**Kick-off: pillar-mounted balancing manipulator arm**

Our customers machine and assemble gearboxes, pumps and castings. Their people lift parts too heavy to carry and too awkward for a workshop crane. We will offer a pillar-mounted balancing manipulator arm: the operator guides the part by hand and the machine carries its weight. Customers run these machines themselves and pay for every repair, so their own fitter must be able to renew wearing parts with hand tools.

**What it must do**
- Carry 150 kg, gripper included, at 2,440 mm from the pillar's axis, and work in to 600 mm.
- Turn round the pillar without limit, and reach round neighbouring machine frames.
- Bring the hook from 650 mm below floor level (pits) to 1,500 mm above it.
- Lift at 20 m/min fully loaded and 25 m/min empty, up to 120 full-load cycles an hour.
- Need no more than 15 N of hand force up or down, and 40 N to keep a full load moving sideways.
- Stay where it is left on a floor 2 mm per metre out of level.
- Hold the load if power fails, with a stop within the operator's reach.
- Pass a proof load of 125 per cent.

**Where it must fit**
- Four M24 floor anchors on a 436 mm circle.
- Grippers and hooks with an M16 internal thread.
- Ducts at 3,100 mm; nothing may stand higher.
- Single-phase 220 V, 1,500 W. Most stations have no compressed air.
- Indoors, 5 to 45 °C, with oily dust.
- At most 350 kg complete, as some stand on suspended floors.

**Business**
- 150 machines a year.
- Works cost of €9,500 or less.
- Renewing whatever carries the load: one fitter, under an hour.

Processes and suppliers are open.

# The design

## What the arm has to resist

The payload pulls with 150 × 9.81 = 1,472 N. At 2,440 mm that tilts the pillar by 3.6 kN m. Links and hoist bring it to an estimated 4.9 kN m.

## Reaching and turning

1. **A rope carries the load.** A pneumatic balancer needs air that most stations lack. A rigid parallelogram on a 1,150 mm link would have to swing ±69° for the 2,150 mm stroke, and would lose most of its reach at both ends. A rope gives 2,500 mm at any radius.

2. **Two level links, moved by hand.** A single jib with a trolley cannot reach round a machine frame. Links of 1,290 and 1,150 mm give 2,440 mm; folded by 160°, they bring the hook to 446 mm. Motors on these joints would add two drives and reducers, which the cost aim speaks against.

3. **The hoist sits behind the elbow, on the outer link's tail.** On the pillar, its rope would have to cross the elbow. At the tip, motor and reducer alone (16.4 kg) would add 16.4 × 9.81 × 1.455 = 234 N m at the elbow. On the tail they balance part of the link.

4. **Height follows from the hook.** Closed coil with its reserve (300 mm), swivel (84) and handle down to the hook's saddle (454) need 838 mm under the tip. The tip's underside must therefore stand above 2,338 mm; it stands at 2,554. The hoist's top is at 2,770.

5. **One bearing above, two rollers below.** Two bearings 110 mm apart inside the hub would each see 45 kN. A spherical roller bearing on the king pin, with rollers 494 mm below it, turns the moment into a couple of 4.9 / 0.494 = 9.9 kN. With the elbow bent about 50°, one roller takes an estimated 7.8 kN on two 6305 bearings. The upper bearing aligns itself, so the rollers' eccentric studs alone set the link level.

6. **Pillar: 219 × 8 mm tube, S355.** Stress is only 18 MPa (4.9 kN m / 270,000 mm³); stiffness decides. The top leans about 1.7 mm per metre. A 168 × 8 tube would lean 3.8 and take more of the elbow's holding margin. Four gussets stand on the base's diagonals, so the anchor holes are turned 13° away from them.

7. **Inner link: 100 × 120 × 5 mm box section with a 30° brace.** With the elbow at a right angle the load twists this link by 1.7 kN m. An IPE 120 beam has about a three-hundredth of the box's torsion constant. The outer link is 60 × 90 × 4 mm, with a haunch at the elbow; where the haunch ends, the payload bends it by about 28 MPa, since the rope's pull above the tube takes off part of the moment.

8. **Elbow: a fixed 60 mm pin and two 32012 taper bearings.** The estimated 1.8 kN m bends the hollow pin by 1.8 kN m / 20,800 mm³ = 87 MPa, so it is quenched and tempered 42CrMo4. A post with a rubber buffer stops the fold at 160° each way.

9. **Friction holds the links still.** Two acetal pads on each pin give 2 × 2,500 N × 0.1 × 29.8 mm = 15 N m. That holds the slew up to 15 / 4,900 = 3 mm per metre and the elbow up to 8. Set screws reach the pads from outside.

## Lifting with a light hand

10. **Servo motor, 40:1 planetary reducer, 110 mm drum.** Payload and handle ask 154 × 9.81 × 0.055 = 83 N m, or 2.2 N m of the motor's 4.1. At 125 per cent a worm gear of 65 per cent efficiency would ask 4.0 N m and leave almost nothing. The servo drive limits a steady pull to 130 N m, under the reducer's 200. The 8 N m brake faces about 2.1 N m.

11. **One layer of rope.** Travel takes 7.2 turns; with three dead turns that is 61 mm of a 66 mm groove. The 5 mm rope bends over 22 diameters at the drum and 20 at the sheave. An acetal gate follows the groove, leads the rope, and runs over a limit switch at each end. A light arm that rests on the rope opens a third switch when the rope goes slack.

12. **The grip is the control.** It slides 5 mm each way on ball bushes against preloaded springs: an estimated 6 N to leave the middle, 8 to 10 N for full speed. A load cell weighs the part. A nut catches the load shaft if the cell breaks, and a cross pin takes the tool's twist past it.

13. **Power and signals.** Slewing is endless, so mains passes a slip ring in the king pin. The elbow is limited, so a hanging loop is enough there. The signal lead runs inside the outer link and down a coiled cable round the rope. The stop button and the braking resistor's cut-out feed the relay behind contactor, drive enable and brake; a broken coil cable therefore stops the hoist.

## Making 150 a year

- **Pillar and links:** sawn tube and laser-cut plate, welded in jigs; bearing seats are bored after welding.
- **Hubs, pins, rollers, drum, handle core:** turned.
- **Hoist frame:** A356 sand casting with 12 mm walls and 1.5° of draft. It joins reducer, pillars and mounting pad in one piece and cools the resistor.
- **Hoist covers:** vacuum-formed ABS. Injection tools for a 641 mm hoist would not pay back.
- **Handle shells:** printed PA12, for the same reason.
- **Trays and switch bracket:** laser-cut, folded galvanised sheet.
- **Sheave:** acetal, its bearings pressed in 0.16 mm tight. At 45 °C the seat grows about 0.08 mm away from the steel and leaves 0.08 mm of grip when new; what creep takes of that must be worked out.
- **Bought:** motor, reducer, drive, bearings, slip rings, rope, coil, hook, load cell, switches.

## Assembly and repair

1. Shrink the roller band onto the pillar; weld, bore and paint the structures.
2. Anchor the pillar plumb. Bolt on the cap with king pin and slip ring.
3. Lower the inner link over the pillar, tighten its nut and level it by the roller studs. Wire the terminal strip, close the hub and set its drag.
4. Lower the outer link onto the elbow pin, set its bearings, close its hub and set its drag.
5. Build the hoist on the bench, bolt it to the tail with four M12 screws and plug it in.
6. Build the handle and hang it on the rope.
7. Set limits, calibrate, proof load.

For a new rope, the fitter creeps the drum by a button until its clamps face a 120 × 100 mm hatch, threads the plain end up through coil and tip, clamps it and winds it on.

## Check against the brief

| Target | Verdict |
|---|---|
| 150 kg at 2,440 mm | Reach met: 1,290 + 1,150 mm. Pillar (18 MPa) and outer link (28) are far below S355's 355; inner link, welds, rope and the elbow pin's notch still need sums |
| In to 600 mm | Met: 446 mm |
| Endless turning; reach round frames | Met: no stop at the slew, elbow folds 160° each way |
| Hook −650 to +1,500 mm | Met: −754 to +1,686, with working travel ending 30 mm inside each limit |
| 20 and 25 m/min | Met by calculation: 20 m/min loaded needs 2,315 rpm at 2.2 N m; 30 m/min empty at 3,470 rpm |
| 120 cycles an hour | Lowering 2,150 mm each time gives 105 W; the resistor takes 200 W. Temperature to be tested, fatigue of rope, welds and bearings to be calculated |
| 15 N up or down | To be tested |
| 40 N sideways | Pads ask 6 N at the slew at full reach, 25 N at 600 mm, and 13 N at the elbow; whole arm to be tested |
| Stays put at 2 mm/m | Slew met on paper, 3 against 2. The elbow's 8 must cover floor (2), pillar lean (1.7), hub alignment (2) and the links' bend and twist, which aren't worked out; pad friction to be tested |
| Holds without power; stop in reach | Spring brake met: 8 N m against 2.1. Button on the handle, but 223 mm below the floor with the hook at −650 mm: pit work from floor level needs a second one, not in the model yet |
| 125 per cent proof | 103 N m against 130; to be tested |
| Anchors, M16 thread | Met: four 28 mm holes on 436 mm, M16 shaft end |
| Under 3,100 mm | Met: 2,770 |
| 220 V, 1,500 W | Steady loaded lifting takes about 0.54 kW at the motor shaft; peaks to be measured |
| 5 to 45 °C, oily dust | To be tested; the covers' open slots need filters, still to be drawn |
| 350 kg | Estimated 300; to be weighed |
| Load-carrying parts renewed in an hour | Rope to be tested. Hook, load cell, sheave, reducer and bearings carry the load too; their renewal must be planned and timed |
| €9,500 | Not costed. Hand-moved joints, stock sections and formed covers serve it |

Trade-offs:
- There is no slip clutch. A hook that snags at full speed can see about 7 kN for a tenth of a second; rope, load cell and reducer then need inspection. That peak is 7,000 × 0.055 = 385 N m at the drum, and the brake on the motor can't hold a load behind a broken reducer. The reducer's 200 N m is for steady running, so it is also bought to an emergency rating of 500, 30 per cent above the peak; its maker's data sheet must state both. Above 3.6 kN, where the drum asks the steady 200 N m (200 / 0.055 = 3,636 N), the controller blocks lifting. It reads the load cell 80 times a second, so that the peak can't slip between two readings. Lowering stays free, to release the hook. The block outlasts a power cut, until the fitter has inspected all three and holds the main board's pay-out button at switch-on. The snag stays open: fit a torque limiter, or prove rope, cell, pins and rollers at 7 kN.
- Half a millimetre of pad wear costs a fifth of the drag, until the set screws take it up.
- On a level floor about 800 mm of the rope's travel goes unused.

design.py (build123d, millimetres) builds the pieces and their assembly, and ends with product, the parts list, where each made piece names the folder of its shop programs. Its other words: bodies: what moves as one, the first standing still; joins: how the copies of a body hold; joints: a tree, each at 0 in the pose drawn; stops: copies that meet at the end of a range; couples: gears, screws, belts and cables; followers: pushed along until they touch; springs: their two ends; cables: drawn only; order: each copy with the way it comes from, and how far; show: about six seconds of the product at work; stands: false if it is held, hung or bolted down; mounted: what a wall, door or bench holds; carries: the load of its use; yearly: how many are made in a year; spec: the ratings, loads, sizes and flows of such a product; drives: what moves each axis; tools: tool points with their payload; unit: two parts of one bought reducer or screw. Part 1 of 6:

FILE: design.py
"""Pillar-mounted folding jib with a servo rope hoist and a sensing handle, 150 kg at 2440 mm."""

import functools
import math
from collections import namedtuple

from build123d import *


UP, DOWN, FORE, AFT, LEFT, RIGHT = (0, 0, 1), (0, 0, -1), (1, 0, 0), (-1, 0, 0), (0, 1, 0), (0, -1, 0)
LOW = (Align.CENTER, Align.CENTER, Align.MIN)
PITCH = {2: 0.4, 2.5: 0.45, 3: 0.5, 4: 0.7, 5: 0.8, 6: 1, 8: 1.25, 10: 1.5, 12: 1.75, 16: 2}  # ISO metric coarse
FINE = 1.5  # pitch of the gland, socket and locknut threads
CENTRE_D, CENTRE_DEPTH = 4, 3.46  # centre hole, 60 degrees
Bore = namedtuple("Bore", "at along d depth tap pitch tap_depth ream blind")


def polar(radius, angle):
    return radius * math.cos(math.radians(angle)), radius * math.sin(math.radians(angle))


def ring_of(diameter, count, z=0, first=0):
    return [(*polar(diameter / 2, first + 360 * k / count), z) for k in range(count)]


def drilled(points, along, d, depth, blind=False):
    return [Bore(Vector(p), Vector(along).normalized(), d, depth, 0, 0, 0, 0, blind) for p in points]


def reamed(points, along, d, depth, blind=False):
    return [Bore(Vector(p), Vector(along).normalized(), round(d - (0.2 if d < 13 else 0.5), 1), depth + 1.5 * blind, 0, 0, depth, d, blind) for p in points]


def tapped(points, along, d, depth, blind=False, pitch=None, through=None):
    """A blind thread has three pitches of pilot under it; with through, the pilot runs on to that depth."""
    pitch = pitch or PITCH[d]
    return [Bore(Vector(p), Vector(along).normalized(), round(d - pitch + 0.001, 1), through or depth + 3 * pitch * blind, d, pitch, depth, 0, blind) for p in points]


# ---- axes
INNER_L, OUTER_L = 1290, 1150  # column to elbow, elbow to rope
INNER_AIM, OUTER_AIM, HANDLE_AIM = -90, 160, 180  # where the links and the display point, seen from above
FOLD = 160  # the elbow folds so far each way
LIFT, LIFT_LEFT = 2500, 105  # rope travel, and how much of it is left above the handle; the coil closes 80 beyond the upper limit, and the brake needs 40
PAYLOAD = 150

# ---- column
BASE_W, BASE_T, BASE_R, BASE_HOLE = 450, 25, 40, 150
ANCHORS, ANCHOR_HOLE = ring_of(436, 4, first=32), 28  # for M24 anchors
GUSSET_L, GUSSET_H, GUSSET_T, GUSSET_LAND, GUSSET_SNIPE = 158, 190, 12, 25, 12
COLUMN_D, COLUMN_WALL, COLUMN_TOP = 219, 8, 2230
CAP_T, CAP_REGISTER, CAP_BOSS, RING_T, RING_SPIGOT = 20, 150, 100, 25, 8
COLUMN_L = COLUMN_TOP - CAP_T - RING_T - BASE_T
CAP_SCREWS = ring_of(190, 8, first=22.5)
BAND_D, BAND_H, BAND_Z, BAND_BORE = 229, 48, 1823, COLUMN_D - 0.1  # a shrink fit
INLET_AIM, INLET_Z, INLET_W, INLET_H, INLET_OUT, INLET_T = -40, 1038, 60, 100, 143.5, 2
INLET_WALL, LID_LAP, GASKET_W, GASKET_T, GASKET_SQUEEZED = 3, 1, 7, 3, 2
INLET_SOCKET_AT, INLET_SCREW_Z, INLET_LEAD_Z, INLET_EARTH = (124, 11), (38, -18), 10, (-12, -34)
BUSH_D, BUSH_BORE = 20, 16

# ---- the two pivots: z from the top of the column, and from the top of the elbow boss
SLEW_HUB_D, SLEW_HUB_TOP, ELBOW_D, ELBOW_HUB_TOP, ELBOW_Z, BOSS_H, HUB_GAP = 168, 160, 130, 195, 2395, 129, 3
SHAFT_TIGHT, BORE_TIGHT, CONE_TIGHT, CUP_TIGHT = 0.01, 0.02, 0.02, 0.04  # interference of seats: k5 and N7 for ball bearings, m5 for a cone, P7 for a cup, seal or bush
PIN_TIGHT, PIN_PLAY, WELD_STOCK = 0.06, 0.02, 0.45  # a pin's press fit; g6 for a ring that a nut sets; what the lathe leaves on the wall of a seat that is bored after welding
PIN_BORE, PIN_WAIST, PIN_COLLAR_H, HUB_BORE, HUB_MOUTH = 22.5, 59.6, 8, 66, 95
# Slew: one self-aligning roller bearing, so that the rollers below it set the link level
KING_BEARING, KING_SEAT, KING_SHOULDER, KING_SHANK, KING_SHANK_L, KING_COLLAR, KING_FILLET = (50, 90, 28), 96, 82, 60, 60, 70, 3
KING_NUT, KING_GROOVE, KING_GROOVE_W, KING_CLIP_T = (50, 70, 14), 93.5, 3.15, 3  # M50 x 1.5 and DIN 472
KING_SPAN, SLEW_SEAT = KING_SEAT + KING_BEARING[2], KING_BEARING[1] - BORE_TIGHT
KING_TOP, KING_END = KING_SPAN + KING_NUT[2] + 2, -KING_SHANK_L - KING_NUT[2] - 2
PIN_D, TAPER_OD, TAPER_T, TAPER_C, TAPER_SHOULDER = 60, 95, 23, 17.5, 85
PIN_SHANK, PIN_SHANK_L, PIN_COLLAR, PIN_FILLET, PIN_SPAN, PIN_NUT, PIN_PITCH = 65, 70, 73, 1.5, 172, (60, 80, 17), 2
BOSS_STEP, BOSS_POCKET, SEAL, SEAL_TOP = 14, 94, (95, 110, 10), 16
PIN_SEAT, PIN_FOOT = BOSS_STEP + PIN_COLLAR_H, BOSS_STEP - PIN_SHANK_L
PIN_TOP, PIN_END = PIN_SPAN + PIN_NUT[2] + 2, PIN_FOOT - PIN_NUT[2] - 2
DOME_FLANGE, DOME_T, DOME_D, DOME_H, DOME_R, DOME_WALL, DOME_ROOM, DOME_SPIGOT = 116, 4, 88, 48, 34, 10, 76, 3
DOME_SCREWS = ring_of(106, 4, first=45)
DOME_GLAND_RISE, DOME_FLAT_D, DOME_FLAT_DEEP = 30, 24, 3  # the mains lead leaves on the shoulder, away from the rope
# Drag: six disc springs, 12.3 free, press each pad with 2.5 kN; two greased pads give 15 N m, and 0.5 of wear takes a fifth of it
PAD_D, PAD_L, PAD_RING, DISC, DISCS, DISC_STACK, DRAG_SCREW, DRAG_SCREW_L = 25, 11, (18, 25, 1.2), (12.2, 25, 1.5), 6, 10.2, 27, 12
SLEW_PAD_AIM, SLEW_PAD_Z, ELBOW_PAD_AIM, ELBOW_PAD_Z, NIPPLE_Z = 180, (38, 74), -90, (84, 120), 57
PAD_BACK = PIN_WAIST / 2 + PAD_L
DRAG_SEAT = PAD_BACK + PAD_RING[2] + DISC_STACK
SLIP_D, SLIP_L, SLIP_FLANGE, SLIP_T, SLIP_STEM, SLIP_FLATS, SLIP_SCREWS = 22, 45, 44, 3, 9, 7, ring_of(35, 3)
JUNCTION_SIZE, JUNCTION_T, JUNCTION_ARM, JUNCTION_DEEP, JUNCTION_SCREWS = (32, 66), 3, 11, 6.5, ring_of(102, 2, first=90)
STRIP_AT, STRIP_WIRE_Z, JUNCTION_EARTH = (-6, 19), 3.4, (-6, -20)
STRIP_POLES, STRIP_PITCH, STRIP_L, STRIP_W, STRIP_H, STRIP_HOLE, STRIP_TUBE, STRIP_BORE, STRIP_SCREW, STRIP_HEAD, STRIP_SY = 3, 8, 23, 16.5, 13, 2.7, 4.4, 2.8, 2.5, 4, 4.2  # 2.5 mm2 terminal strip

# ---- inner link: x from the column
INNER_W, INNER_H, INNER_WALL, INNER_Z = 100, 120, 5, 2330
STUB_END, END_CAP_T, END_CAP_LAP = 82, 5, 2
UPRIGHT_X, UPRIGHT_DEEP, UPRIGHT_WALL = 155, 60, 5
BRACE_W, BRACE_WALL, BRACE_ANGLE, BRACE_REACH = 70, 4, 30, 955
CARRIAGE_Z, CARRIAGE_T, CARRIAGE_NOSE, CARRIAGE_HALF, CARRIAGE_GAP = 1820, 20, 272, 70, 5
COLLAR_D, COLLAR_H, COLLAR_T, COLLAR_FRONT, COLLAR_BEVEL = 280, 50, 3, 162, 28  # the band that closes the rollers in
COLLAR_SCREWS, COLLAR_KEY_HOLE = [(-128, 0), (62, 122), (62, -122)], 34  # its lid, through which a key reaches the studs
PROP_X, PROP_W, PROP_T = 255, 90, 8
ROLLER_D, ROLLER_H, ROLLER_ANGLE = 72, 42, 39
ROLLER_BEARING = 25, 62, 17  # 6305
STUD_SHANK, STUD_COLLAR, STUD_SHOULDER, STUD_COLLAR_H, STUD_THROW, STUD_THREAD = 24, 40, 32, 5, 3, 16  # the throw sets the link's foot 3.9 either way
ROLLERS = [polar((BAND_D + ROLLER_D) / 2, side * ROLLER_ANGLE) for side in (1, -1)]
STUD_AIMS = [side * (ROLLER_ANGLE + 90) for side in (1, -1)]  # the throw lies along the band, half way through its setting
STUD_HOLES = [(x + polar(STUD_THROW, aim)[0], y + polar(STUD_THROW, aim)[1], CARRIAGE_T) for (x, y), aim in zip(ROLLERS, STUD_AIMS)]
INNER_GLAND_IN, INNER_GLAND_OUT = 190, 1060
POST_D, POST_FOOT, POST_H, POST_BASE, POST_BASE_T, BUFFER_D, BUFFER_H = 20, 28, 64, 50, 8, 40, 34

# ---- outer link: x from the elbow
OUTER_W, OUTER_H, OUTER_WALL, OUTER_Z, OUTER_END = 60, 90, 4, 2506, 920
OUTER_BUSH_X = 175
HAUNCH_H, HAUNCH_T, HAUNCH_FOOT, HAUNCH_END = 36, 4, 385, 480
CHEEK_T, TIP_T, TIP_GAP = 6, 4, 48
TIP_KNEE, TIP_THROAT, TIP_CHIN, TIP_NOSE, TIP_TOP, TIP_CROWN = 1015, 1096, 54, 1176, 186, 1044  # heights from the tube's middle
ROOF_L, TIP_SOCKET_X = 140, 990
ROPE_D, ROPE_Z = 5, 2670
ROPE_GROOVE = 5.3  # round, on drum and sheave
SHEAVE_PITCH, SHEAVE_D, SHEAVE_W, SHEAVE_FLARE = 100, 110, 26, 45  # twenty rope diameters
SHEAVE_BEARING = 15, 32, 9  # 6002
SHEAVE_TIGHT = 0.16  # interference of the seats in acetal, which grows away from the rings when warm
SHEAVE_X, SHEAVE_Z, KEEPER_RISE = OUTER_L - SHEAVE_PITCH / 2, 2622, SHEAVE_D / 2 + 6
AXLE_HEAD, AXLE_HEAD_H, SPACER_D = 22, 3, 19
SEAT_D, SEAT_T, SEAT_SCREWS = 96, 6, [(-22, 13, 0), (-22, -13, 0)]
EYE_D, EYE_BORE, EYE_MOUTH, EYE_FLANGE, EYE_FLANGE_T = 24, 16, 21, 28, 2  # the rope runs free to 5 degrees off plumb
COIL_D, COIL_WIRE, COIL_TURNS, CLIP_REACH, CLIP_T = 90, 7, 19, 12, 1.5
COIL_START, CLIP_AIMS = 100, (80, -80)
MOUNT_W, MOUNT_H, MOUNT_T, MOUNT_Z = 184, 128, 15, 2527
STOP_X = (OUTER_W + BUFFER_D) / 2 / math.sin(math.radians(180 - FOLD))  # from the elbow, along the inner link

# ---- hoist: y along the drum, x toward the tip
HOIST_X, DRUM_PITCH = -305, 110
HOIST_Z = ROPE_Z - DRUM_PITCH / 2
# Sections of the housing: the corners of the upper half, from the back to the front, each with its radius.
FRAME_OUTLINE = [(-113, 120, 32), (-78, 155, 32), (70, 155, 300), (187, 118, 36)]  # at the parting
FRAME_HALF, FRAME_WALL, FRAME_FLOOR, FRAME_DRAFT = 95, 12, 12, 1.5
FACE_Y, FACE_W, FACE_H = 98, 204, 186  # machined face for reducer, pillars and trays
PAD_X, PAD_LOW, PAD_HIGH, PAD_HALF = -HOIST_X - STUB_END - MOUNT_T, -120, 10, 90
NOSE_X, NOSE_Z, NOSE_D, NOSE_L = 201, 72, 142, 110
OUTLET_Y, OUTLET_Z, OUTLET_SIZE = 9, 44, (72, 36, 8)  # deep enough for a slack rope to sag under its arm
MOUNT_BOLTS = [(y, z) for y in (-75, 75) for z in (-102, -42)]
MOUNT_DOWELS = [(-75, -72), (75, -72)]
MAINS_SOCKET, SIGNAL_SOCKET, LOOP_Y, LOOP_Z = (-30, 98), (-62, -7), -60, 85
RIB_X, RIB_L, RIB_T, RIB_H, RIM_SCREW_X, RIM_SCREW_Y = -12, 76, 10, 18, (-38, 14), 105
STOCK = 3  # on the casting's machined faces
PASS_D, PASSES, EARTH = 24, [(106, 104), (60, -118)], (88, 0)
HATCH_X, HATCH_Y, HATCH_HOLE, HATCH_SIZE, HATCH_T = -109.5, -4, (120, 100, 20), (140, 120, 10), 2  # takes a hand, and shows the clamps and the whole groove
HATCH_POCKET, HATCH_SCREWS = (142, 122, 11), [(z, y) for z in (-61, 61) for y in (-51, 51)]
COVER_T, COVER_R, COVER_GAP, HOIST_L = 3, 18, 1, 641
LONG_END, SHORT_RIM = 413, -90
SHORT_END = LONG_END - HOIST_L
# A cover flows through its rows: y, and the section there. Its end is crowned: level between two x, and from each it curves away on a radius.
LONG_ROWS = [(FRAME_HALF, [(-111, 117, 36), (-76, 152, 36), (64, 152, 160), (134, 116, 44), (149, 0, 600)]),
             (254, [(-108, 113, 36), (-76, 147, 36), (38, 147, 160), (108, 111, 38), (119, 0, 800)]),
             (LONG_END, [(-105, 109, 36), (-76, 142, 36), (4, 142, 150), (68, 106, 32), (75, 0, 1100)])]
SHORT_ROWS = [(SHORT_RIM + COVER_GAP, [(-97, 113, 28), (-71, 139, 28), (68, 139, 260), (169, 105, 30), (171, 0, 3000)]),
              (-159, [(-93, 109, 30), (-68, 135, 30), (60, 135, 260), (161, 101, 34), (167, 0, 1200)]),
              (SHORT_END, [(-89, 105, 32), (-65, 131, 32), (50, 131, 240), (152, 96, 38), (162, 0, 600)])]
LONG_CROWN, SHORT_CROWN = ((-88, 220), (-52, 400)), ((-32, 200), (-8, 420))
LONG_SCREWS, SHORT_SCREWS = [(-78, 86), (-78, -86)], [(-20, 80), (-20, -80)]
VENT_W, VENT_STEP = 5, 11
SHORT_VENT_Y, SHORT_VENT_X, SHORT_VENT_L, SHORT_VENTS, SHORT_VENT_STEP = -158, (-32, 10), 34, 5, 12
BACK_VENT_Y, BACK_VENT_L, BACK_VENTS = 195, 70, 12
# The grille: three rows of slots across the long cover's belly, and a wedge of shorter ones on each flank
GRILLE_Y, GRILLE_SLOT, GRILLE_STEP, GRILLE_SLOTS, GRILLE_L, GRILLE_RIB = 200, 3, 8, 22, 54, 6
FLANK_X, FLANK_L, FLANK_TAPER, FLANK_SLOTS = 82, 36, 1.5, 18
# Drive train
RATIO, REDUCER_PILOT, REDUCER_NOSE, REDUCER_FLANGE, REDUCER_FLANGE_T, REDUCER_D, REDUCER_L = 40, 100, 43, 146, 12, 112, 102
REDUCER_SCREWS, MOTOR_SCREWS = ring_of(130, 4), ring_of(130, 4, first=45)
SHAFT_D, SHAFT_L, KEY_W, KEY_H, KEY_L, KEY_SUNK, KEYWAY = 25, 47, 8, 7, 40, 4, 15.8  # DIN 6885 key
MOTOR_W, MOTOR_PILOT, MOTOR_SHAFT, MOTOR_L, BRAKE_D, BRAKE_L, ENCODER_D, ENCODER_L = 110, 95, 19, 115, 103, 40, 80, 25
MOTOR_NM, BRAKE_NM, MOTOR_RPM, EFFICIENCY = 4.1, 8, 3470, 0.94
FORCE_LIMIT = 1.6  # the servo drive's limit on a steady pull, in rated loads; a hook that snags at full speed adds the rotor's momentum, to 7 kN for a tenth of a second
DRUM_HALF, DRUM_FLANGE, DRUM_FLANGE_T, DRUM_D, DRUM_ROOT, DRUM_LEAD = 52, 114, 2, 109, DRUM_PITCH - ROPE_D, 6
GROOVE_FROM, GROOVE_TO = -22, 44  # the gate can follow the groove to its start, where the clamps stand under the hatch
DRUM_BEARING, JOURNAL_END, DRUM_POCKET, HUB_FLOOR = (45, 68, 12), -73, 36, 3  # 6909
CLAMP_Y, CLAMP_AIMS, CLAMP_TOP, DEAD_TURNS = -42.5, (-102, -128), 63, 3
ROPE_Y = GROOVE_FROM + DRUM_LEAD * (DEAD_TURNS + (LIFT - LIFT_LEFT) / (math.pi * DRUM_PITCH))  # where the rope leaves the drum
PLATE_Y, PLATE_W, PLATE_H = -55, 184, 192
PILLARS = [(x, z) for x in (72, -72) for z in (78, -78)]
PILLAR_D, PILLAR_PLAY, PILLAR_SEAT, PILLAR_HEAD, PILLAR_HEAD_H, PILLAR_SPIGOT = 15, 0.2, 16, 20, 4, 12
GATE_T, GATE_BORE, GATE_FRONT, GATE_EAR, GATE_MOUTH = 20, 117, 93, 20, 40  # 4 over the crests, so that no wrap can cross one
GATE_EYE, GATE_EYE_Z = (18, 12), 50  # a slot: it leads the rope sideways, and lets a slack one sag
WRAP_BAR_D, WRAP_BAR_L, WRAP_BAR_HEAD, WRAP_BAR_HEAD_H, WRAP_BAR_AIMS = 12, 121, 15, 3, (135, 225)
WRAP_BARS = [polar((GATE_BORE + WRAP_BAR_D) / 2, aim) for aim in WRAP_BAR_AIMS]
GUIDE_D, GUIDE_HEAD, GUIDE_L, GUIDE_AHEAD = 22, 28, 70, 39  # the gate's sleeve is about as long as the finger stands off it: it slides up to a friction of 0.4
# Finger: a spring presses its ball on the groove's greased floor with 7 N, so that it has no play and takes up its own wear; its tail keeps it from lifting out
FINGER_D, FINGER_HEAD, FINGER_HEAD_H, FINGER_TAIL, FINGER_GAP, FINGER_WEAR, FINGER_LIFT, FINGER_SCREW = 6, 8, 2, 5, 0.05, 1, 0.6, (10, 8)
FINGER_SPRING_D, FINGER_WIRE, FINGER_COILS, FINGER_FREE, FINGER_SPRING_L, FINGER_SPRING_X = 7, 0.6, 5, 17, 10, 74.5
# Slack rope: a light arm rides on the rope with 0.7 N. The empty handle's 40 N hold it up; under about 20 N it sinks and its heel opens a switch
SLACK_T, SLACK_L, SLACK_W, SLACK_HUB, SLACK_BORE, SLACK_BOB, SLACK_PLAY = 10, 75, 24, 36, 24, 46, 0.2
SLACK_HEEL, SLACK_HEEL_W, SLACK_ROLLER, SLACK_PIN, SLACK_FALL = (34, -46), 12, 22, (6, 20, 5), 9
SLACK_SWITCH_AT, SLACK_SWITCH_T, SLACK_SWITCH_HOLES, SLACK_SWING = (76, 20), 6.4, (-4.75, 4.75), 11
# Limits: over a switch's holes its roller's top stands 32.5 free, trips at 30.2 +-0.4 and is home at 27.8; the cam presses it half way between the last two
SWITCH_T, SWITCH_HOLES, SWITCH_SWING, SWITCH_PRESSED = 17.5, (-12.7, 12.7), 10.3, 29
LIMIT_Z, BRACKET_X, BRACKET_Z, BRACKET_T, BRACKET_W, BRACKET_FOOT, STRAP = -41, 97, -35, 3, 32, 26, (36, 10, 3)
LIMIT_SET, BRACKET_SET = 2.5, 1  # slots set each switch along the drum, by 140 of rope either way, and the bracket toward the cam
CAM_Z, CAM_RAMP, CAM_DEEP, NOTCH_X, NOTCH_H, NOTCH_R = LIMIT_Z + SWITCH_PRESSED, 3.5, 10, 73, 50, 6  # the gate's notch passes over both limit switches
LIMIT_AHEAD, UPPER_PRESSED = 5.5, 1.85  # a switch's holes beyond the gate's middle when it opens; degrees that the ramp has already pressed the upper lever
GATE_UP, GATE_DOWN = DRUM_LEAD * LIFT_LEFT / (math.pi * DRUM_PITCH), DRUM_LEAD * (LIFT - LIFT_LEFT) / (math.pi * DRUM_PITCH)
LIMIT_Y = ROPE_Y + GATE_UP + LIMIT_AHEAD, ROPE_Y - GATE_DOWN - LIMIT_AHEAD
BRACKET_SCREWS = [(PLATE_W / 2 - 14, BRACKET_Z + dz) for dz in (-9, 9)]
TRAY_T, TRAY_Z, TRAY_HALF, TRAY_FOOT, TRAY_NOTCH, TRAY_TAB, TRAY_SCREWS = 3, 60, 98, 29, 68, 38, [(84, 42), (-84, 42)]
DRIVE_AT, DRIVE_SIZE, DRIVE_HOLES = (-17, 250), (126, 170, 52), [(x, y) for x in (-50, 50) for y in (-91, 91)]
FILTER_AT, FILTER_SIZE, FILTER_HOLES = (-66, 190), (46, 62, 32), [(0, -37), (0, 37)]
CONTACTOR_AT, CONTACTOR_SIZE, CONTACTOR_HOLES = (-12, 190), (45, 50, 57), [(-17, -31), (17, 31)]
RESISTOR_AT, RESISTOR_SIZE, RESISTOR_HOLES = (136, -8), (60, 140, 15), [(0, -77.5), (0, 77.5)]  # on the floor of the frame, which is its heat sink
SUPPLY_AT, SUPPLY_SIZE, SUPPLY_HOLES = (-45, 325), (82, 99, 30), [(x, y) for x in (-31, 31) for y in (-37, 37)]
MAIN_BOARD, MAIN_HOLES, STANDOFF_H, BOARD_T = (116, 92), [(x, y) for x in (-53, 53) for y in (-41, 41)], 15, 1.6
COVER_POST_AF = 10

# ---- handle: z from the top of the yellow head, x toward the display
HANDLE_Z = 2065
# Rows: height, reach to front and back, half width, fullness of the front and of the back.
UPPER_ROWS = [(-50, 75, 67, 61, 4.5, 2.7), (-34, 71, 63, 59, 3.8, 2.6), (-18, 63, 59, 56, 3, 2.3), (-6, 55, 54, 54, 2.2, 2.1), (0, 50, 50, 50, 2, 2)]
BAND_ROWS = [(-110, 76, 68, 61, 5, 2.7), (-101, 79, 71, 64, 5.5, 2.7), (-80, 80, 72, 65, 6, 2.7), (-59, 79, 71, 64, 5.5, 2.7), (-50, 77, 69, 63, 5, 2.7)]
LOWER_ROWS = [(-128, 46, 42, 42, 2.2, 2.1), (-122, 61, 54, 51, 3, 2.4), (-116, 72, 64, 58, 4.2, 2.6), (-110, 74, 66, 59, 4.5, 2.7)]
SHELL_T, BAND_WALL = 3, 5
SHELL_POSTS, POST_OD, SHELL_SEAT = [(40, 45), (40, -45), (-36, 41), (-36, -41)], 12, -116
TOP_SCREWS, LEAD_HOLE, LEAD_SLOT = ring_of(47, 3, first=60), (0, -34), (20, 8)  # the slip ring's plug passes
STOP_PANEL, STOP_Z, STOP_RECESS = 58, -27, (54, 36)
PORT_X, PORT_Y, PORT_Z, PORT_RECESS, PORT_RIM, PORT_RIM_Y = 8, 50, -29, (58, 30), 2.5, 61.5
PANEL_X, PANEL_Z, PANEL_SIZE, WINDOW, KEY_Y, LAMP_Y, LAMP_Z = 77, -80, (100, 46), (42, 22), 40, 33, -61
BEZEL, BEZEL_RISE, BEZEL_DEEP = (46, 38), 2, 2
DISPLAY_SIZE, HANDLE_BOARD, HANDLE_BOARD_X = (58, 32, 9), (72, 56), -26
RECESS_D, RECESS_Z, TRANSDUCER, SENSOR, PROBE_D = 68, -117, (0, -27), (41, 0), 8
SWIVEL_GAP, SWIVEL_RIM, SWIVEL_LOW_D, SWIVEL_TOP_D, SWIVEL_H, SWIVEL_CAP_T = 2, 104, 98, 90, 72, 12
FORK_D, FORK_H, FORK_GAP, FORK_FLOOR, CLEVIS_D, CLEVIS_L, CLEVIS_Z = 30, 26, 10, 2, 10, 40, 14  # the rope's eye hangs on a pin, so that its twist can undo nothing
SWIVEL_SKIRT, SWIVEL_WEB, THRUST_Z, SWIVEL_ROOM, SWIVEL_SOCKET_Z, SWIVEL_FLAT = 80, 38, 48, 48, 22, 46
SWIVEL_SCREWS, SWIVEL_RING_SCREWS = ring_of(66, 4, first=45), ring_of(65, 2)
SWIVEL_PANEL, SWIVEL_PANEL_Z, SWIVEL_PANEL_FLOOR, SWIVEL_PANEL_AIMS, SWIVEL_PLUG_Z = (22, 46, 3.5), 35, 43.5, (45, 135), 27
SWIVEL_BEARING, THRUST_OD, THRUST_H, THRUST_PITCH, THRUST_BALL = (20, 32, 7), 35, 10, 27.5, 5.556  # 6804 and 51104
SPINDLE_D, SPINDLE_TOP, SPINDLE_SHOULDER, SPINDLE_FLANGE, CORE_TOP, CORE_BORE, CELL_TOP = 20, 69, 2, 56, -9, 36, -24
ROTOR_COLLAR, ROTOR_TOP, ROTOR_SCREW, ROTOR_SCREW_Z, ROTOR_SCREW_AIMS, KEY_HOLE = 34, 10, (3, 6), 6, (-45, -135), 4  # a key reaches the slip ring's set screws through the skirt
SPINDLE_NUT, CORE_SCREW_Z, CORE_SCREW_AIMS = (SPINDLE_D, 32, 9.5), -17, (0, 120, 240)
CORE_STEP, CORE_WINDOW = 60, (22, 70, 7)  # the core fits in six places, and in one of them its window, centred on the rim, takes the cell's lead
CELL_D, CELL_H, CELL_THREAD, CORE_D, CORE_FLOOR, CORE_END = 26, 28, 12, 42, -69, -100
TUBE_D, TUBE_BORE, TUBE_TOP, TUBE_END, TUBE_NECK, SHAFT_BUSH = 20, 14, -74, -268, 18, (12.1, 15, 16)
LOAD_D, LOAD_TOP, LOAD_NECK, LOAD_THREAD, LOAD_END = 16, -40, -70, -274, -320  # M16 tool thread
LOAD_BODY, LOAD_RELIEF, CATCH_H, CATCH_GAP = 11.9, 9.4, 14, 2  # the shaft floats in its bush, and its nut over the core's floor
CROSS_PIN_D, CROSS_PIN_L, CROSS_PIN_Z, CROSS_SLOT = 5, 40, -86, (11, 5.2)  # takes the tool's twist past the load cell
GRIP_TOP, GRIP_END, GRIP_COLLAR, GRIP_NECK, GRIP_BELLY, GRIP_FLARE, GRIP_TRAVEL = -122, -270, 66, 37, 41, 88, 5
SLEEVE_D, SLEEVE_TOP, SLEEVE_END, GRIP_BUSH, GRIP_BUSH_Z = 32, -106, -238, (20.05, 28, 30), (-154, -232)  # ball bushes KH2030: towing the jib adds under 0.5 N of drag
SLEEVE_BORE, GRIP_BORE, GRIP_ROOM = 24, SLEEVE_D + 0.2, 38
SLEEVE_SLOT, SLEEVE_SLOT_Z, TONGUE_W, TONGUE_R, TONGUE_H = 8, -123, 6, 14.3, 6  # two tongues of the lower shell keep the grip from turning, and leave it free to slide however the shells sit
# Neutral: the lower spring holds a ring against the tube's shoulder with 12 N; the upper spring, the grip's weight and the transducer hold the grip on that ring with 6 N.
# So 6 N either way leave the middle, and 8 to 10 N give full speed
NEUTRAL_D, NEUTRAL_T, NEUTRAL_SKIRT, SPRING_SEAT, SPRING_WASHER = 31, 3, 21.6, -261, (19, 34, 3)
SPRING_D, SPRING_WIRE, UPPER_COILS, UPPER_FREE, LOWER_COILS, LOWER_FREE = 25, 1.2, 4.5, 30, 3.5, 47
HOOK_Z, HOOK_AIM, HOOK_SADDLE = -292, 55, -162
HOOK_PIN, HOOK_PIN_Z, HOOK_PIN_HOLE = (4, 30), -21, 5  # a spring pin through socket and shaft keeps the hook from unscrewing


def stand(point, way=UP, across=None):
    """The place whose z points along way."""
    return Location(Plane(origin=point, x_dir=across, z_dir=way))


def half_section(*corners):
    """The sketch that a turned piece is revolved from. Corners are (diameter, z), with a chamfer as a third size."""
    points, spots = [], [Vector(c[0] / 2, c[1]) for c in corners]
    for k, (corner, spot) in enumerate(zip(corners, spots)):
        beside = spots[k - 1], spots[(k + 1) % len(spots)]
        points += [spot + (other - spot).normalized() * corner[2] for other in beside] if len(corner) > 2 else [spot]
    with BuildSketch(Plane.XZ) as section:
        Polygon(*points, align=None)
    return section.sketch


def sink(bores):
    """Cuts the holes of a table into the piece being built."""
    tools = []
    for b in bores:
        wide, step = b.tap or b.ream or b.d, b.tap_depth if b.tap_depth < b.depth else 0
        corners = [(0, 1), (wide, 1), *([(wide, -step), (b.d, -step), (b.d, -b.depth)] if step else [(wide, -b.depth)]), (0, -b.depth - 0.3 * b.d * b.blind)]
        tools.append(stand(b.at, -b.along) * Solid.revolve(half_section(*corners).face(), 360, Axis.Z))
    add(tools, mode=Mode.SUBTRACT)


def box_section(w, h, wall, plane):
    """Cold-formed hollow section, with corners of two walls' radius."""
    with BuildSketch(plane) as section:
        RectangleRounded(w, h, 2 * wall)
        RectangleRounded(w - 2 * wall, h - 2 * wall, wall, mode=Mode.SUBTRACT)
    return section.sketch


def cope_start(hub, w, wall):
    """Where a tube's side walls meet the round hub that it is coped to."""
    return math.sqrt((hub / 2) ** 2 - (w / 2 - wall) ** 2)


def folded(points, t, plane):
    """The edge view of a strip bent along a middle line, with an inner radius of one thickness."""
    with BuildSketch(plane) as edge:
        with BuildLine():
            FilletPolyline(*points, radius=1.5 * t)
            offset(amount=t / 2, side=Side.BOTH, kind=Kind.INTERSECTION)
        make_face()
        for end, before in ((points[0], points[1]), (points[-1], points[-2])):
            way = Vector(end) - Vector(before)
            with Locations(Location(end, math.degrees(math.atan2(way.Y, way.X)))):
                Rectangle(t, 2 * t, align=(Align.MIN, Align.CENTER), mode=Mode.SUBTRACT)
    return edge.sketch


# ---------------------------------------------------------------- column
INLET_FOOT, LID_X = cope_start(COLUMN_D, INLET_W, INLET_WALL), INLET_OUT - INLET_T
INLET_END, LID_SIZE = LID_X - GASKET_SQUEEZED, (INLET_W + 2 * LID_LAP, INLET_H + 2 * LID_LAP, 2 * INLET_WALL + LID_LAP)
INLET_HOLES = drilled([(*INLET_SOCKET_AT, -INLET_H / 2)], UP, 16.5, INLET_WALL)
EARTH_AIM = math.degrees(math.asin(INLET_EARTH[0] / (COLUMN_D / 2)))
COLUMN_EARTH = (*polar(COLUMN_D / 2, EARTH_AIM), INLET_Z - BASE_T + INLET_EARTH[1])
COLUMN_HOLES = (drilled([(COLUMN_D / 2, 0, INLET_Z - BASE_T + INLET_LEAD_Z)], AFT, BUSH_D, COLUMN_WALL + 1)
                + tapped([(COLUMN_D / 2, 0, INLET_Z - BASE_T + z) for z in INLET_SCREW_Z], AFT, 5, COLUMN_WALL + 1)
                + tapped([COLUMN_EARTH], polar(-1, EARTH_AIM), 5, COLUMN_WALL + 1))
RING_HOLES = tapped([(x, y, RING_T) for x, y, _ in CAP_SCREWS], DOWN, 10, 17, blind=True)
CAP_HOLES = drilled(CAP_SCREWS, DOWN, 11, CAP_T)


def make_base_plate():
    with BuildPart() as plate:
        with BuildSketch():
            RectangleRounded(BASE_W, BASE_W, BASE_R)
            Circle(BASE_HOLE / 2, mode=Mode.SUBTRACT)
            with Locations(*ANCHORS):
                Circle(ANCHOR_HOLE / 2, mode=Mode.SUBTRACT)
        extrude(amount=BASE_T)
    return plate.part


def make_gusset():
    with BuildPart() as gusset:
        with BuildSketch():
            Polygon((GUSSET_SNIPE, 0), (GUSSET_L, 0), (GUSSET_L, GUSSET_LAND), (GUSSET_LAND, GUSSET_H), (0, GUSSET_H), (0, GUSSET_SNIPE), align=None)
        extrude(amount=GUSSET_T)
    return gusset.part


def make_column_tube():
    with BuildPart() as tube:
        with BuildSketch():
            Circle(COLUMN_D / 2)
            Circle(COLUMN_D / 2 - COLUMN_WALL, mode=Mode.SUBTRACT)
        extrude(amount=COLUMN_L)
        sink(COLUMN_HOLES)
    return tube.part


def make_column_ring():
    spigot = COLUMN_D - 2 * COLUMN_WALL - 1
    with BuildPart() as ring:
        revolve(half_section((CAP_REGISTER, -RING_SPIGOT, 1), (spigot, -RING_SPIGOT, 1), (spigot, 0), (COLUMN_D, 0, 2), (COLUMN_D, RING_T, 0.5), (CAP_REGISTER, RING_T, 1)), Axis.Z)
        sink(RING_HOLES)
    return ring.part


def make_roller_band():
    """Bored to the girth of its dressed tube and shrunk on at 300 C, so that the tube backs it under the rollers.
    Three short welds on its lower edge keep it from walking; the top ring is set true to it in the welding jig."""
    with BuildPart() as band:
        revolve(half_section((BAND_BORE, 0, 0.5), (BAND_D, 0, 1), (BAND_D, BAND_H, 1), (BAND_BORE, BAND_H, 0.5)), Axis.Z)
    return band.part


def make_column_cap():
    spigot = CAP_REGISTER - 0.6  # room for what the ring's weld draws
    with BuildPart() as cap:
        revolve(half_section((KING_SHANK, -KING_SHANK_L, 0.5), (CAP_BOSS, -KING_SHANK_L, 1), (CAP_BOSS, -CAP_T - RING_SPIGOT), (spigot, -CAP_T - RING_SPIGOT, 1), (spigot, -CAP_T),
                             (COLUMN_D, -CAP_T, 0.5), (COLUMN_D, 0, 1), (KING_SHANK, 0, 1)), Axis.Z)
        sink(CAP_HOLES)
    return cap.part


def make_inlet_box():
    """A ring of box section, coped to the column and welded to it all round; x runs out from the column's axis."""
    with BuildPart() as box:
        extrude(box_section(INLET_W, INLET_H, INLET_WALL, Plane.YZ.offset(INLET_FOOT)), amount=INLET_END - INLET_FOOT)
        Cylinder(COLUMN_D / 2 + 0.1, 2 * INLET_H, mode=Mode.SUBTRACT)
        sink(INLET_HOLES)
    return box.part


def make_inlet_lid():
    with BuildPart() as lid:
        with BuildSketch():
            RectangleRounded(*LID_SIZE)
        extrude(amount=INLET_T)
        sink(drilled([(0, z, 0) for z in INLET_SCREW_Z], UP, 5.5, INLET_T))
    return lid.part


def make_inlet_gasket():
    """As cut; the lid's spacers set how far it is squeezed."""
    with BuildPart() as gasket:
        with BuildSketch():
            RectangleRounded(*LID_SIZE)
            RectangleRounded(LID_SIZE[0] - 2 * GASKET_W, LID_SIZE[1] - 2 * GASKET_W, 2, mode=Mode.SUBTRACT)
        extrude(amount=GASKET_T)
    return gasket.part


# ---------------------------------------------------------------- pivots
KING_HOLES = tapped([(x, y, KING_TOP) for x, y, _ in SLIP_SCREWS], DOWN, 3, 7, blind=True)
KING_BORES = drilled([(0, 0, KING_TOP)], DOWN, PIN_BORE, KING_TOP - 20, blind=True) + tapped([(0, 0, KING_END)], UP, 16, 11, pitch=FINE, through=20 - KING_END)
DOME_HOLES = drilled([(x, y, DOME_T) for x, y, _ in DOME_SCREWS], DOWN, 4.5, DOME_T)
DOME_GLAND_WAY = Vector(FORE).rotate(Axis.Y, -DOME_GLAND_RISE)
DOME_GLAND = Vector(DOME_D / 2 - DOME_R, 0, DOME_H - DOME_R) + DOME_GLAND_WAY * (DOME_R - DOME_FLAT_DEEP)
DOME_GLAND_HOLE = tapped([DOME_GLAND], -DOME_GLAND_WAY, 16, DOME_WALL + 1, pitch=FINE)
JUNCTION_Z = SLEW_HUB_TOP - JUNCTION_DEEP
STRIP_SCREWS = [(STRIP_AT[0], STRIP_AT[1] + side * STRIP_PITCH / 2, JUNCTION_T) for side in (1, -1)]
JUNCTION_HOLES = tapped(STRIP_SCREWS, DOWN, 2.5, JUNCTION_T) + tapped([(*JUNCTION_EARTH, JUNCTION_T)], DOWN, 5, JUNCTION_T) + drilled([(x, y, JUNCTION_T) for x, y, _ in JUNCTION_SCREWS], DOWN, 3.4, JUNCTION_T)


def hub_holes(d, top, aim, pads):
    return (tapped([(x, y, top) for x, y, _ in DOME_SCREWS], DOWN, 4, 8, blind=True)
            + tapped([(*polar(d / 2, aim), z) for z in pads], polar(-1, aim), DRAG_SCREW, d / 2 - DRAG_SEAT + 4, pitch=FINE, through=(d - PIN_WAIST) / 2))


SLEW_HUB_HOLES = hub_holes(SLEW_HUB_D, SLEW_HUB_TOP, SLEW_PAD_AIM, SLEW_PAD_Z) + tapped([(x, y, JUNCTION_Z) for x, y, _ in JUNCTION_SCREWS], DOWN, 3, 7, blind=True)
ELBOW_HUB_HOLES = (hub_holes(ELBOW_D, ELBOW_HUB_TOP, ELBOW_PAD_AIM, ELBOW_PAD_Z)
                   + tapped([(*polar(ELBOW_D / 2, ELBOW_PAD_AIM), NIPPLE_Z)], polar(-1, ELBOW_PAD_AIM), 6, 8, through=(ELBOW_D - HUB_BORE) / 2 + 1))


def collar_root(pin, z):
    return pin.edges().filter_by(GeomType.CIRCLE).filter_by_position(Axis.Z, z, z + 0.1).sort_by(SortBy.RADIUS)[0]


def make_king_pin():
    """Hollow for the slip ring and its lead; a press seat under the collar, above it the drag pads' track and a sliding bearing seat."""
    d, foot = KING_NUT[0], -KING_SHANK_L
    shank, seat, root = KING_SHANK + PIN_TIGHT, KING_BEARING[0] - PIN_PLAY, d - 1.6 * FINE
    with BuildPart() as pin:
        revolve(half_section((0, KING_END), (d, KING_END, 1.5), (d, foot - 1), (root, foot - 1), (root, foot + 3), (shank, foot + 3, 1), (shank, 0), (KING_COLLAR, 0, 0.5), (KING_COLLAR, PIN_COLLAR_H, 1),
                             (PIN_WAIST, PIN_COLLAR_H), (PIN_WAIST, KING_SEAT, 1), (seat, KING_SEAT), (seat, KING_SPAN - 3), (root, KING_SPAN - 3), (root, KING_SPAN + 1), (d, KING_SPAN + 1),
                             (d, KING_TOP, 1.5), (PIN_BORE, KING_TOP, 1), (PIN_BORE, KING_SPAN), (0, KING_SPAN)), Axis.Z)
        fillet(collar_root(pin, PIN_COLLAR_H), KING_FILLET)
        sink(KING_BORES + KING_HOLES)
    return pin.part


def make_pivot_pin():
    """Hollow for the mains lead; a press seat under the collar, above it a tight and a sliding cone seat, and between them the drag pads' track."""
    shank, seat, slide, root = PIN_SHANK + PIN_TIGHT, PIN_D + CONE_TIGHT, PIN_D - PIN_PLAY, PIN_D - 1.5 * PIN_PITCH
    low, high = PIN_SEAT + TAPER_T + 2, PIN_SPAN - TAPER_T - 2
    with BuildPart() as pin:
        revolve(half_section((PIN_BORE, PIN_END, 1), (PIN_D, PIN_END, 1.5), (PIN_D, PIN_FOOT - 2), (root, PIN_FOOT - 2), (root, PIN_FOOT + 3), (shank, PIN_FOOT + 3, 1), (shank, BOSS_STEP),
                             (PIN_COLLAR, BOSS_STEP, 0.5), (PIN_COLLAR, PIN_SEAT, 1), (seat, PIN_SEAT), (seat, low), (PIN_WAIST, low + 1), (PIN_WAIST, high - 1), (slide, high),
                             (slide, PIN_SPAN - 3), (root, PIN_SPAN - 3), (root, PIN_SPAN + 2), (PIN_D, PIN_SPAN + 2), (PIN_D, PIN_TOP, 1.5), (PIN_BORE, PIN_TOP, 1)), Axis.Z)
        fillet(collar_root(pin, PIN_SEAT), PIN_FILLET)
    return pin.part


def slew_hub_section(stock=0):
    seat, room, groove = SLEW_SEAT - 2 * stock, KING_COLLAR + 10, KING_SPAN + KING_GROOVE_W
    return half_section((room, HUB_GAP, 1), (SLEW_HUB_D, HUB_GAP, 1), (SLEW_HUB_D, SLEW_HUB_TOP, 1), (HUB_MOUTH, SLEW_HUB_TOP, 1), (HUB_MOUTH, KING_SPAN + 10), (seat, KING_SPAN + 10, 1 + stock),
                        (seat, groove), (KING_GROOVE, groove), (KING_GROOVE, KING_SPAN), (seat, KING_SPAN), (seat, KING_SEAT), (KING_SHOULDER, KING_SEAT), (KING_SHOULDER, KING_SEAT - 4),
                        (HUB_BORE, KING_SEAT - 4), (HUB_BORE, PIN_COLLAR_H + 6), (room, PIN_COLLAR_H + 6))


def make_slew_hub():
    with BuildPart() as hub:
        revolve(slew_hub_section(), Axis.Z)
        with BuildSketch(Plane.XY.offset(JUNCTION_Z)):
            SlotCenterPoint((0, 0), JUNCTION_SCREWS[0], JUNCTION_ARM + 1)
        extrude(amount=JUNCTION_DEEP, mode=Mode.SUBTRACT)
        sink(SLEW_HUB_HOLES)
    return hub.part


CUP_SEAT_D, CUP_SEATS = TAPER_OD - CUP_TIGHT, (PIN_SEAT + TAPER_T, PIN_SPAN - TAPER_T)


def elbow_hub_section(stock=0):
    seat, (low, high) = CUP_SEAT_D - 2 * stock, CUP_SEATS
    return half_section((SEAL[1] - CUP_TIGHT, HUB_GAP, 1), (ELBOW_D, HUB_GAP, 1), (ELBOW_D, ELBOW_HUB_TOP, 1), (seat, ELBOW_HUB_TOP, 1 + stock), (seat, high), (TAPER_SHOULDER, high), (TAPER_SHOULDER, high - 6),
                        (HUB_BORE, high - 6), (HUB_BORE, low + 6), (TAPER_SHOULDER, low + 6), (TAPER_SHOULDER, low), (seat, low), (seat, SEAL_TOP, 1 + stock), (SEAL[1] - CUP_TIGHT, SEAL_TOP))


def make_elbow_hub():
    with BuildPart() as hub:
        revolve(elbow_hub_section(), Axis.Z)
        sink(ELBOW_HUB_HOLES)
    return hub.part


def elbow_boss_section(stock=0):
    seat = PIN_SHANK - 2 * stock
    return half_section((BOSS_POCKET, -BOSS_H, 1), (ELBOW_D, -BOSS_H, 1), (ELBOW_D, 0, 1), (SEAL[0], 0), (SEAL[0], BOSS_STEP, 2), (seat, BOSS_STEP, 1 + stock), (seat, PIN_FOOT, 0.5 + stock),
                        (BOSS_POCKET, PIN_FOOT))


def make_elbow_boss():
    """The hub's seal runs on its step, and is wide enough to pass over the lower cone."""
    with BuildPart() as boss:
        revolve(elbow_boss_section(), Axis.Z)
    return boss.part


def make_pivot_cap():
    spigot, roof, bevel = HUB_MOUTH - 0.4, DOME_H - DOME_WALL, 21
    with BuildPart() as cap:
        revolve(half_section((spigot - 8, -DOME_SPIGOT), (spigot, -DOME_SPIGOT, 0.5), (spigot, 0), (DOME_FLANGE, 0), (DOME_FLANGE, DOME_T, 1), (DOME_D, DOME_T), (DOME_D, DOME_H), (0, DOME_H),
                             (0, roof), (DOME_ROOM, roof, bevel), (DOME_ROOM, DOME_SPIGOT)), Axis.Z)
        fillet(cap.edges().filter_by(GeomType.CIRCLE).sort_by(Axis.Z)[-1], DOME_R)
        sink(drilled([DOME_GLAND + DOME_GLAND_WAY * DOME_FLAT_DEEP], -DOME_GLAND_WAY, DOME_FLAT_D, DOME_FLAT_DEEP) + DOME_GLAND_HOLE + DOME_HOLES)
    return cap.part


def drag_pad_section():
    return half_section((0, -3), (PAD_D, -3), (PAD_D, PAD_L, 0.5), (0, PAD_L))


def make_drag_pad():
    """Hollowed to lie on the pin, whose axis runs along y."""
    with BuildPart() as pad:
        revolve(drag_pad_section(), Axis.Z)
        with Locations(stand((0, 0, -PIN_WAIST / 2), LEFT, FORE)):
            Cylinder(PIN_WAIST / 2, 2 * PAD_D, mode=Mode.SUBTRACT)
    return pad.part


def make_terminal_plate():
    """Bridges the slew hub under its cap: it turns the slip ring's rotor by its flats, and carries the terminal strip and the link's earth stud."""
    with BuildPart() as plate:
        with BuildSketch():
            RectangleRounded(*JUNCTION_SIZE, 5)
            SlotCenterPoint((0, 0), JUNCTION_SCREWS[0], JUNCTION_ARM)
            SlotOverall(SLIP_STEM + 7, SLIP_FLATS + 0.3, mode=Mode.SUBTRACT)
        extrude(amount=JUNCTION_T)
        sink(JUNCTION_HOLES)
    return plate.part


# ---------------------------------------------------------------- inner link
INNER_FROM, INNER_TO = cope_start(SLEW_HUB_D, INNER_W, INNER_WALL), INNER_L - cope_start(ELBOW_D, INNER_W, INNER_WALL)
STUB_FROM = cope_start(ELBOW_D, INNER_W, INNER_WALL)
INNER_UNDER = INNER_Z - INNER_H / 2
INNER_HOLES = tapped([(INNER_GLAND_IN, 0, INNER_H / 2)], DOWN, 16, INNER_WALL, pitch=FINE) + tapped([(INNER_GLAND_OUT, 0, -INNER_H / 2)], UP, 16, INNER_WALL, pitch=FINE)
UPRIGHT_L, UPRIGHT_FACE = INNER_UNDER - CARRIAGE_Z, UPRIGHT_X + UPRIGHT_DEEP / 2
UPRIGHT_HOLES = drilled([(-UPRIGHT_DEEP / 2, 0, 100)], FORE, 6, UPRIGHT_WALL)  # vent
BRACE_SLOPE = math.tan(math.radians(BRACE_ANGLE))
BRACE_RUN = BRACE_REACH - BRACE_W / 2 / math.sin(math.radians(BRACE_ANGLE)) - UPRIGHT_FACE  # of its middle line
BRACE_L = BRACE_RUN / math.cos(math.radians(BRACE_ANGLE))
BRACE_HOLES = drilled([(100, 0, BRACE_W / 2)], DOWN, 6, BRACE_WALL)  # vent
PROP_H = INNER_UNDER - (BRACE_REACH - PROP_X) * BRACE_SLOPE - CARRIAGE_Z - 0.2
CARRIAGE_HOLES = reamed(STUD_HOLES, DOWN, STUD_SHANK, CARRIAGE_T) + tapped([(x, y, CARRIAGE_T) for x, y in COLLAR_SCREWS], DOWN, 5, 10, blind=True)
STUD_TOP, STUD_END = STUD_COLLAR_H + ROLLER_H + 4, -CARRIAGE_T - 24


def make_inner_tube():
    with BuildPart() as tube:
        extrude(box_section(INNER_W, INNER_H, INNER_WALL, Plane.YZ.offset(INNER_FROM)), amount=INNER_TO - INNER_FROM)
        Cylinder(SLEW_HUB_D / 2 + 0.1, 2 * INNER_H, mode=Mode.SUBTRACT)
        with Locations((INNER_L, 0)):
            Cylinder(ELBOW_D / 2 + 0.1, 2 * INNER_H, mode=Mode.SUBTRACT)
        sink(INNER_HOLES)
    return tube.part

def make_stub_tube():
    """Ends the inner link beyond its boss, and carries the hoist behind the elbow hub."""
    with BuildPart() as tube:
        extrude(box_section(INNER_W, INNER_H, INNER_WALL, Plane.YZ.offset(STUB_FROM)), amount=STUB_END - STUB_FROM)
        Cylinder(ELBOW_D / 2 + 0.1, 2 * INNER_H, mode=Mode.SUBTRACT)
    return tube.part


def make_end_cap():
    with BuildPart() as cap:
        with BuildSketch():
            RectangleRounded(INNER_W + 2 * END_CAP_LAP, INNER_H + 2 * END_CAP_LAP, 4)
        extrude(amount=END_CAP_T)
    return cap.part


def make_upright():
    with BuildPart() as tube:
        extrude(box_section(UPRIGHT_DEEP, INNER_W, UPRIGHT_WALL, Plane.XY), amount=UPRIGHT_L)
        sink(UPRIGHT_HOLES)
    return tube.part


def make_brace():
    with BuildPart() as tube:
        extrude(box_section(BRACE_W, BRACE_W, BRACE_WALL, Plane.YZ.offset(-BRACE_W)), amount=BRACE_L + 3 * BRACE_W)
        split(bisect_by=Plane((0, 0, 0), z_dir=(1, 0, -BRACE_SLOPE)))
        split(bisect_by=Plane((BRACE_L, 0, 0), z_dir=(-BRACE_SLOPE, 0, -1)))
        sink(BRACE_HOLES)
    return tube.part


def collar_outline(inset=0, nose=False):
    """Round behind the column, straight past the rollers, and bevelled toward the upright; with nose, the bevel runs on to carry the brace."""
    r, corner = COLLAR_D / 2 - inset, COLLAR_FRONT + COLLAR_D / 2 - COLLAR_BEVEL - inset * math.sqrt(2)
    front = COLLAR_FRONT - inset
    half = [(0, r), (corner - r, r), *([(corner - CARRIAGE_HALF, CARRIAGE_HALF), (CARRIAGE_NOSE, CARRIAGE_HALF)] if nose else [(front, corner - front)])]
    with BuildSketch() as outline:
        with BuildLine():
            Polyline(*half, *[(x, -y) for x, y in half[::-1]])
            CenterArc((0, 0), r, 90, 180)
        make_face()
        fillet(outline.vertices().filter_by(lambda v: 1 < v.X <= COLLAR_FRONT), 2 * COLLAR_T - inset)
        if nose:
            fillet(outline.vertices().filter_by(lambda v: v.X > COLLAR_FRONT), 20)
    return outline.sketch


def make_roller_plate():
    with BuildPart() as plate:
        with BuildSketch():
            add(collar_outline(nose=True))
            Circle(BAND_D / 2 + CARRIAGE_GAP, mode=Mode.SUBTRACT)
        extrude(amount=CARRIAGE_T)
        sink(CARRIAGE_HOLES)
    return plate.part


def make_collar_band():
    """One strip from one side of the upright round to the other, flush with the roller plate's edge."""
    with BuildPart() as band:
        with BuildSketch():
            add(collar_outline())
            add(collar_outline(COLLAR_T), mode=Mode.SUBTRACT)
            Rectangle(COLLAR_D, INNER_W + 0.1, align=(Align.MIN, Align.CENTER), mode=Mode.SUBTRACT)
        extrude(amount=COLLAR_H)
    return band.part


def make_collar_lid():
    """Keeps fingers and dirt from the rollers' track."""
    with BuildPart() as lid:
        with BuildSketch():
            add(collar_outline())
            Circle(BAND_D / 2 + CARRIAGE_GAP, mode=Mode.SUBTRACT)
            Rectangle(COLLAR_D, INNER_W + 2, align=(Align.MIN, Align.CENTER), mode=Mode.SUBTRACT)
        extrude(amount=COLLAR_T)
        sink(drilled(COLLAR_SCREWS, UP, 5.5, COLLAR_T) + drilled([(x, y) for x, y, _ in STUD_HOLES], UP, COLLAR_KEY_HOLE, COLLAR_T))
    return lid.part


def make_brace_prop():
    with BuildPart() as prop:
        Box(PROP_W, PROP_H, PROP_T, align=(Align.CENTER, Align.MIN, Align.MIN))
    return prop.part


def make_roller():
    seat, width = ROLLER_BEARING[1] - BORE_TIGHT, ROLLER_BEARING[2]
    with BuildPart() as roller:
        revolve(half_section((seat, 0, 0.5), (ROLLER_D, 0, 2), (ROLLER_D, ROLLER_H, 2), (seat, ROLLER_H, 0.5), (seat, ROLLER_H - width), (seat - 6, ROLLER_H - width), (seat - 6, width), (seat, width)), Axis.Z)
    return roller.part


def stud_head(low=0):
    seat, clip = ROLLER_BEARING[0] + SHAFT_TIGHT, STUD_COLLAR_H + ROLLER_H
    return half_section((0, low), (STUD_COLLAR, low), (STUD_COLLAR, STUD_COLLAR_H - 1), (STUD_SHOULDER, STUD_COLLAR_H - 1), (STUD_SHOULDER, STUD_COLLAR_H), (seat, STUD_COLLAR_H),
                        (seat, clip), (23.9, clip), (23.9, clip + 1.3), (seat, clip + 1.3), (seat, STUD_TOP, 0.5), (0, STUD_TOP))


def stud_shank():
    neck, seat = 4 - CARRIAGE_T, STUD_SHANK - 0.04
    return half_section((0, STUD_END), (STUD_THREAD, STUD_END, 1.5), (STUD_THREAD, neck - 4), (STUD_THREAD - 3, neck - 4), (STUD_THREAD - 3, neck), (seat, neck, 0.5), (seat, 0), (0, 0))


def make_roller_stud():
    """The shank stands off the roller's axis: turning the stud levels the link."""
    with BuildPart() as stud:
        revolve(stud_head(), Axis.Z)
        revolve(stud_shank().moved(Pos(STUD_THROW, 0)), Axis((STUD_THROW, 0, 0), UP))
        with BuildSketch(Plane.XY.offset(STUD_TOP)):
            SlotOverall(16, 5)
        extrude(amount=-2, mode=Mode.SUBTRACT)
    return stud.part


def make_stop_post():
    with BuildPart() as post:
        revolve(half_section((0, 0), (POST_BASE, 0), (POST_BASE, POST_BASE_T, 0.5), (POST_FOOT, POST_BASE_T, 2), (POST_FOOT, POST_H - BUFFER_H, 0.5), (POST_D, POST_H - BUFFER_H),
                             (POST_D, POST_H, 1.5), (0, POST_H)), Axis.Z)
    return post.part


def make_stop_buffer():
    with BuildPart() as buffer:
        with BuildSketch():
            Circle(BUFFER_D / 2)
            Circle(POST_D / 2 - 0.5, mode=Mode.SUBTRACT)
        extrude(amount=BUFFER_H)
    return buffer.part


# ---------------------------------------------------------------- outer link; z from the middle of its tube
OUTER_FROM, OUTER_UNDER = cope_start(ELBOW_D, OUTER_W, OUTER_WALL), -OUTER_H / 2
OUTER_HOLES = drilled([(OUTER_BUSH_X, 0, OUTER_H / 2)], DOWN, BUSH_D, OUTER_WALL)
HAUNCH_TOP = OUTER_UNDER + 1  # its legs end in the tube's round corners
HAUNCH_LOW = HAUNCH_TOP - HAUNCH_H
RAMP_FROM, RAMP_TO = Vector(HAUNCH_FOOT, HAUNCH_LOW + 2 * HAUNCH_T), Vector(HAUNCH_END, HAUNCH_TOP - HAUNCH_T)
RAMP_ANGLE = math.degrees(math.atan2((RAMP_TO - RAMP_FROM).Y, (RAMP_TO - RAMP_FROM).X))
ROOF_ANGLE = math.degrees(math.atan2(TIP_TOP - OUTER_H / 2, TIP_CROWN - OUTER_END))
AXLE_AT = SHEAVE_X, SHEAVE_Z - OUTER_Z
FLOOR_HOLES = (tapped([(TIP_SOCKET_X, 0, OUTER_UNDER)], UP, 16, TIP_T, pitch=FINE) + tapped([(OUTER_L + x, y, TIP_CHIN) for x, y, _ in SEAT_SCREWS], UP, 5, TIP_T)
               + drilled([(OUTER_L, 0, TIP_CHIN)], UP, EYE_D + 0.5, TIP_T))
CLIP_SCREWS = [(*polar(COIL_D / 2 - CLIP_REACH, aim), 0) for aim in CLIP_AIMS]
SEAT_HOLES = drilled([(x, y, -SEAT_T) for x, y, _ in SEAT_SCREWS], UP, 5.5, SEAT_T) + tapped([(x, y, -SEAT_T) for x, y, _ in CLIP_SCREWS], UP, 5, SEAT_T)
MOUNT_RISE = HOIST_Z - MOUNT_Z
MOUNT_PINS = [(y, z + MOUNT_RISE, MOUNT_T) for y, z in MOUNT_DOWELS]
MOUNT_HOLES = reamed(MOUNT_PINS[:1], DOWN, 8, MOUNT_T) + drilled(MOUNT_PINS[1:], DOWN, 8.5, MOUNT_T)  # one dowel locates the hoist, the other holds it level
AXLE_L = OUTER_W + 4


def make_outer_tube():
    with BuildPart() as tube:
        extrude(box_section(OUTER_W, OUTER_H, OUTER_WALL, Plane.YZ.offset(OUTER_FROM)), amount=OUTER_END - OUTER_FROM)
        Cylinder(ELBOW_D / 2 + 0.1, 2 * OUTER_H, mode=Mode.SUBTRACT)
        sink(OUTER_HOLES)
    return tube.part
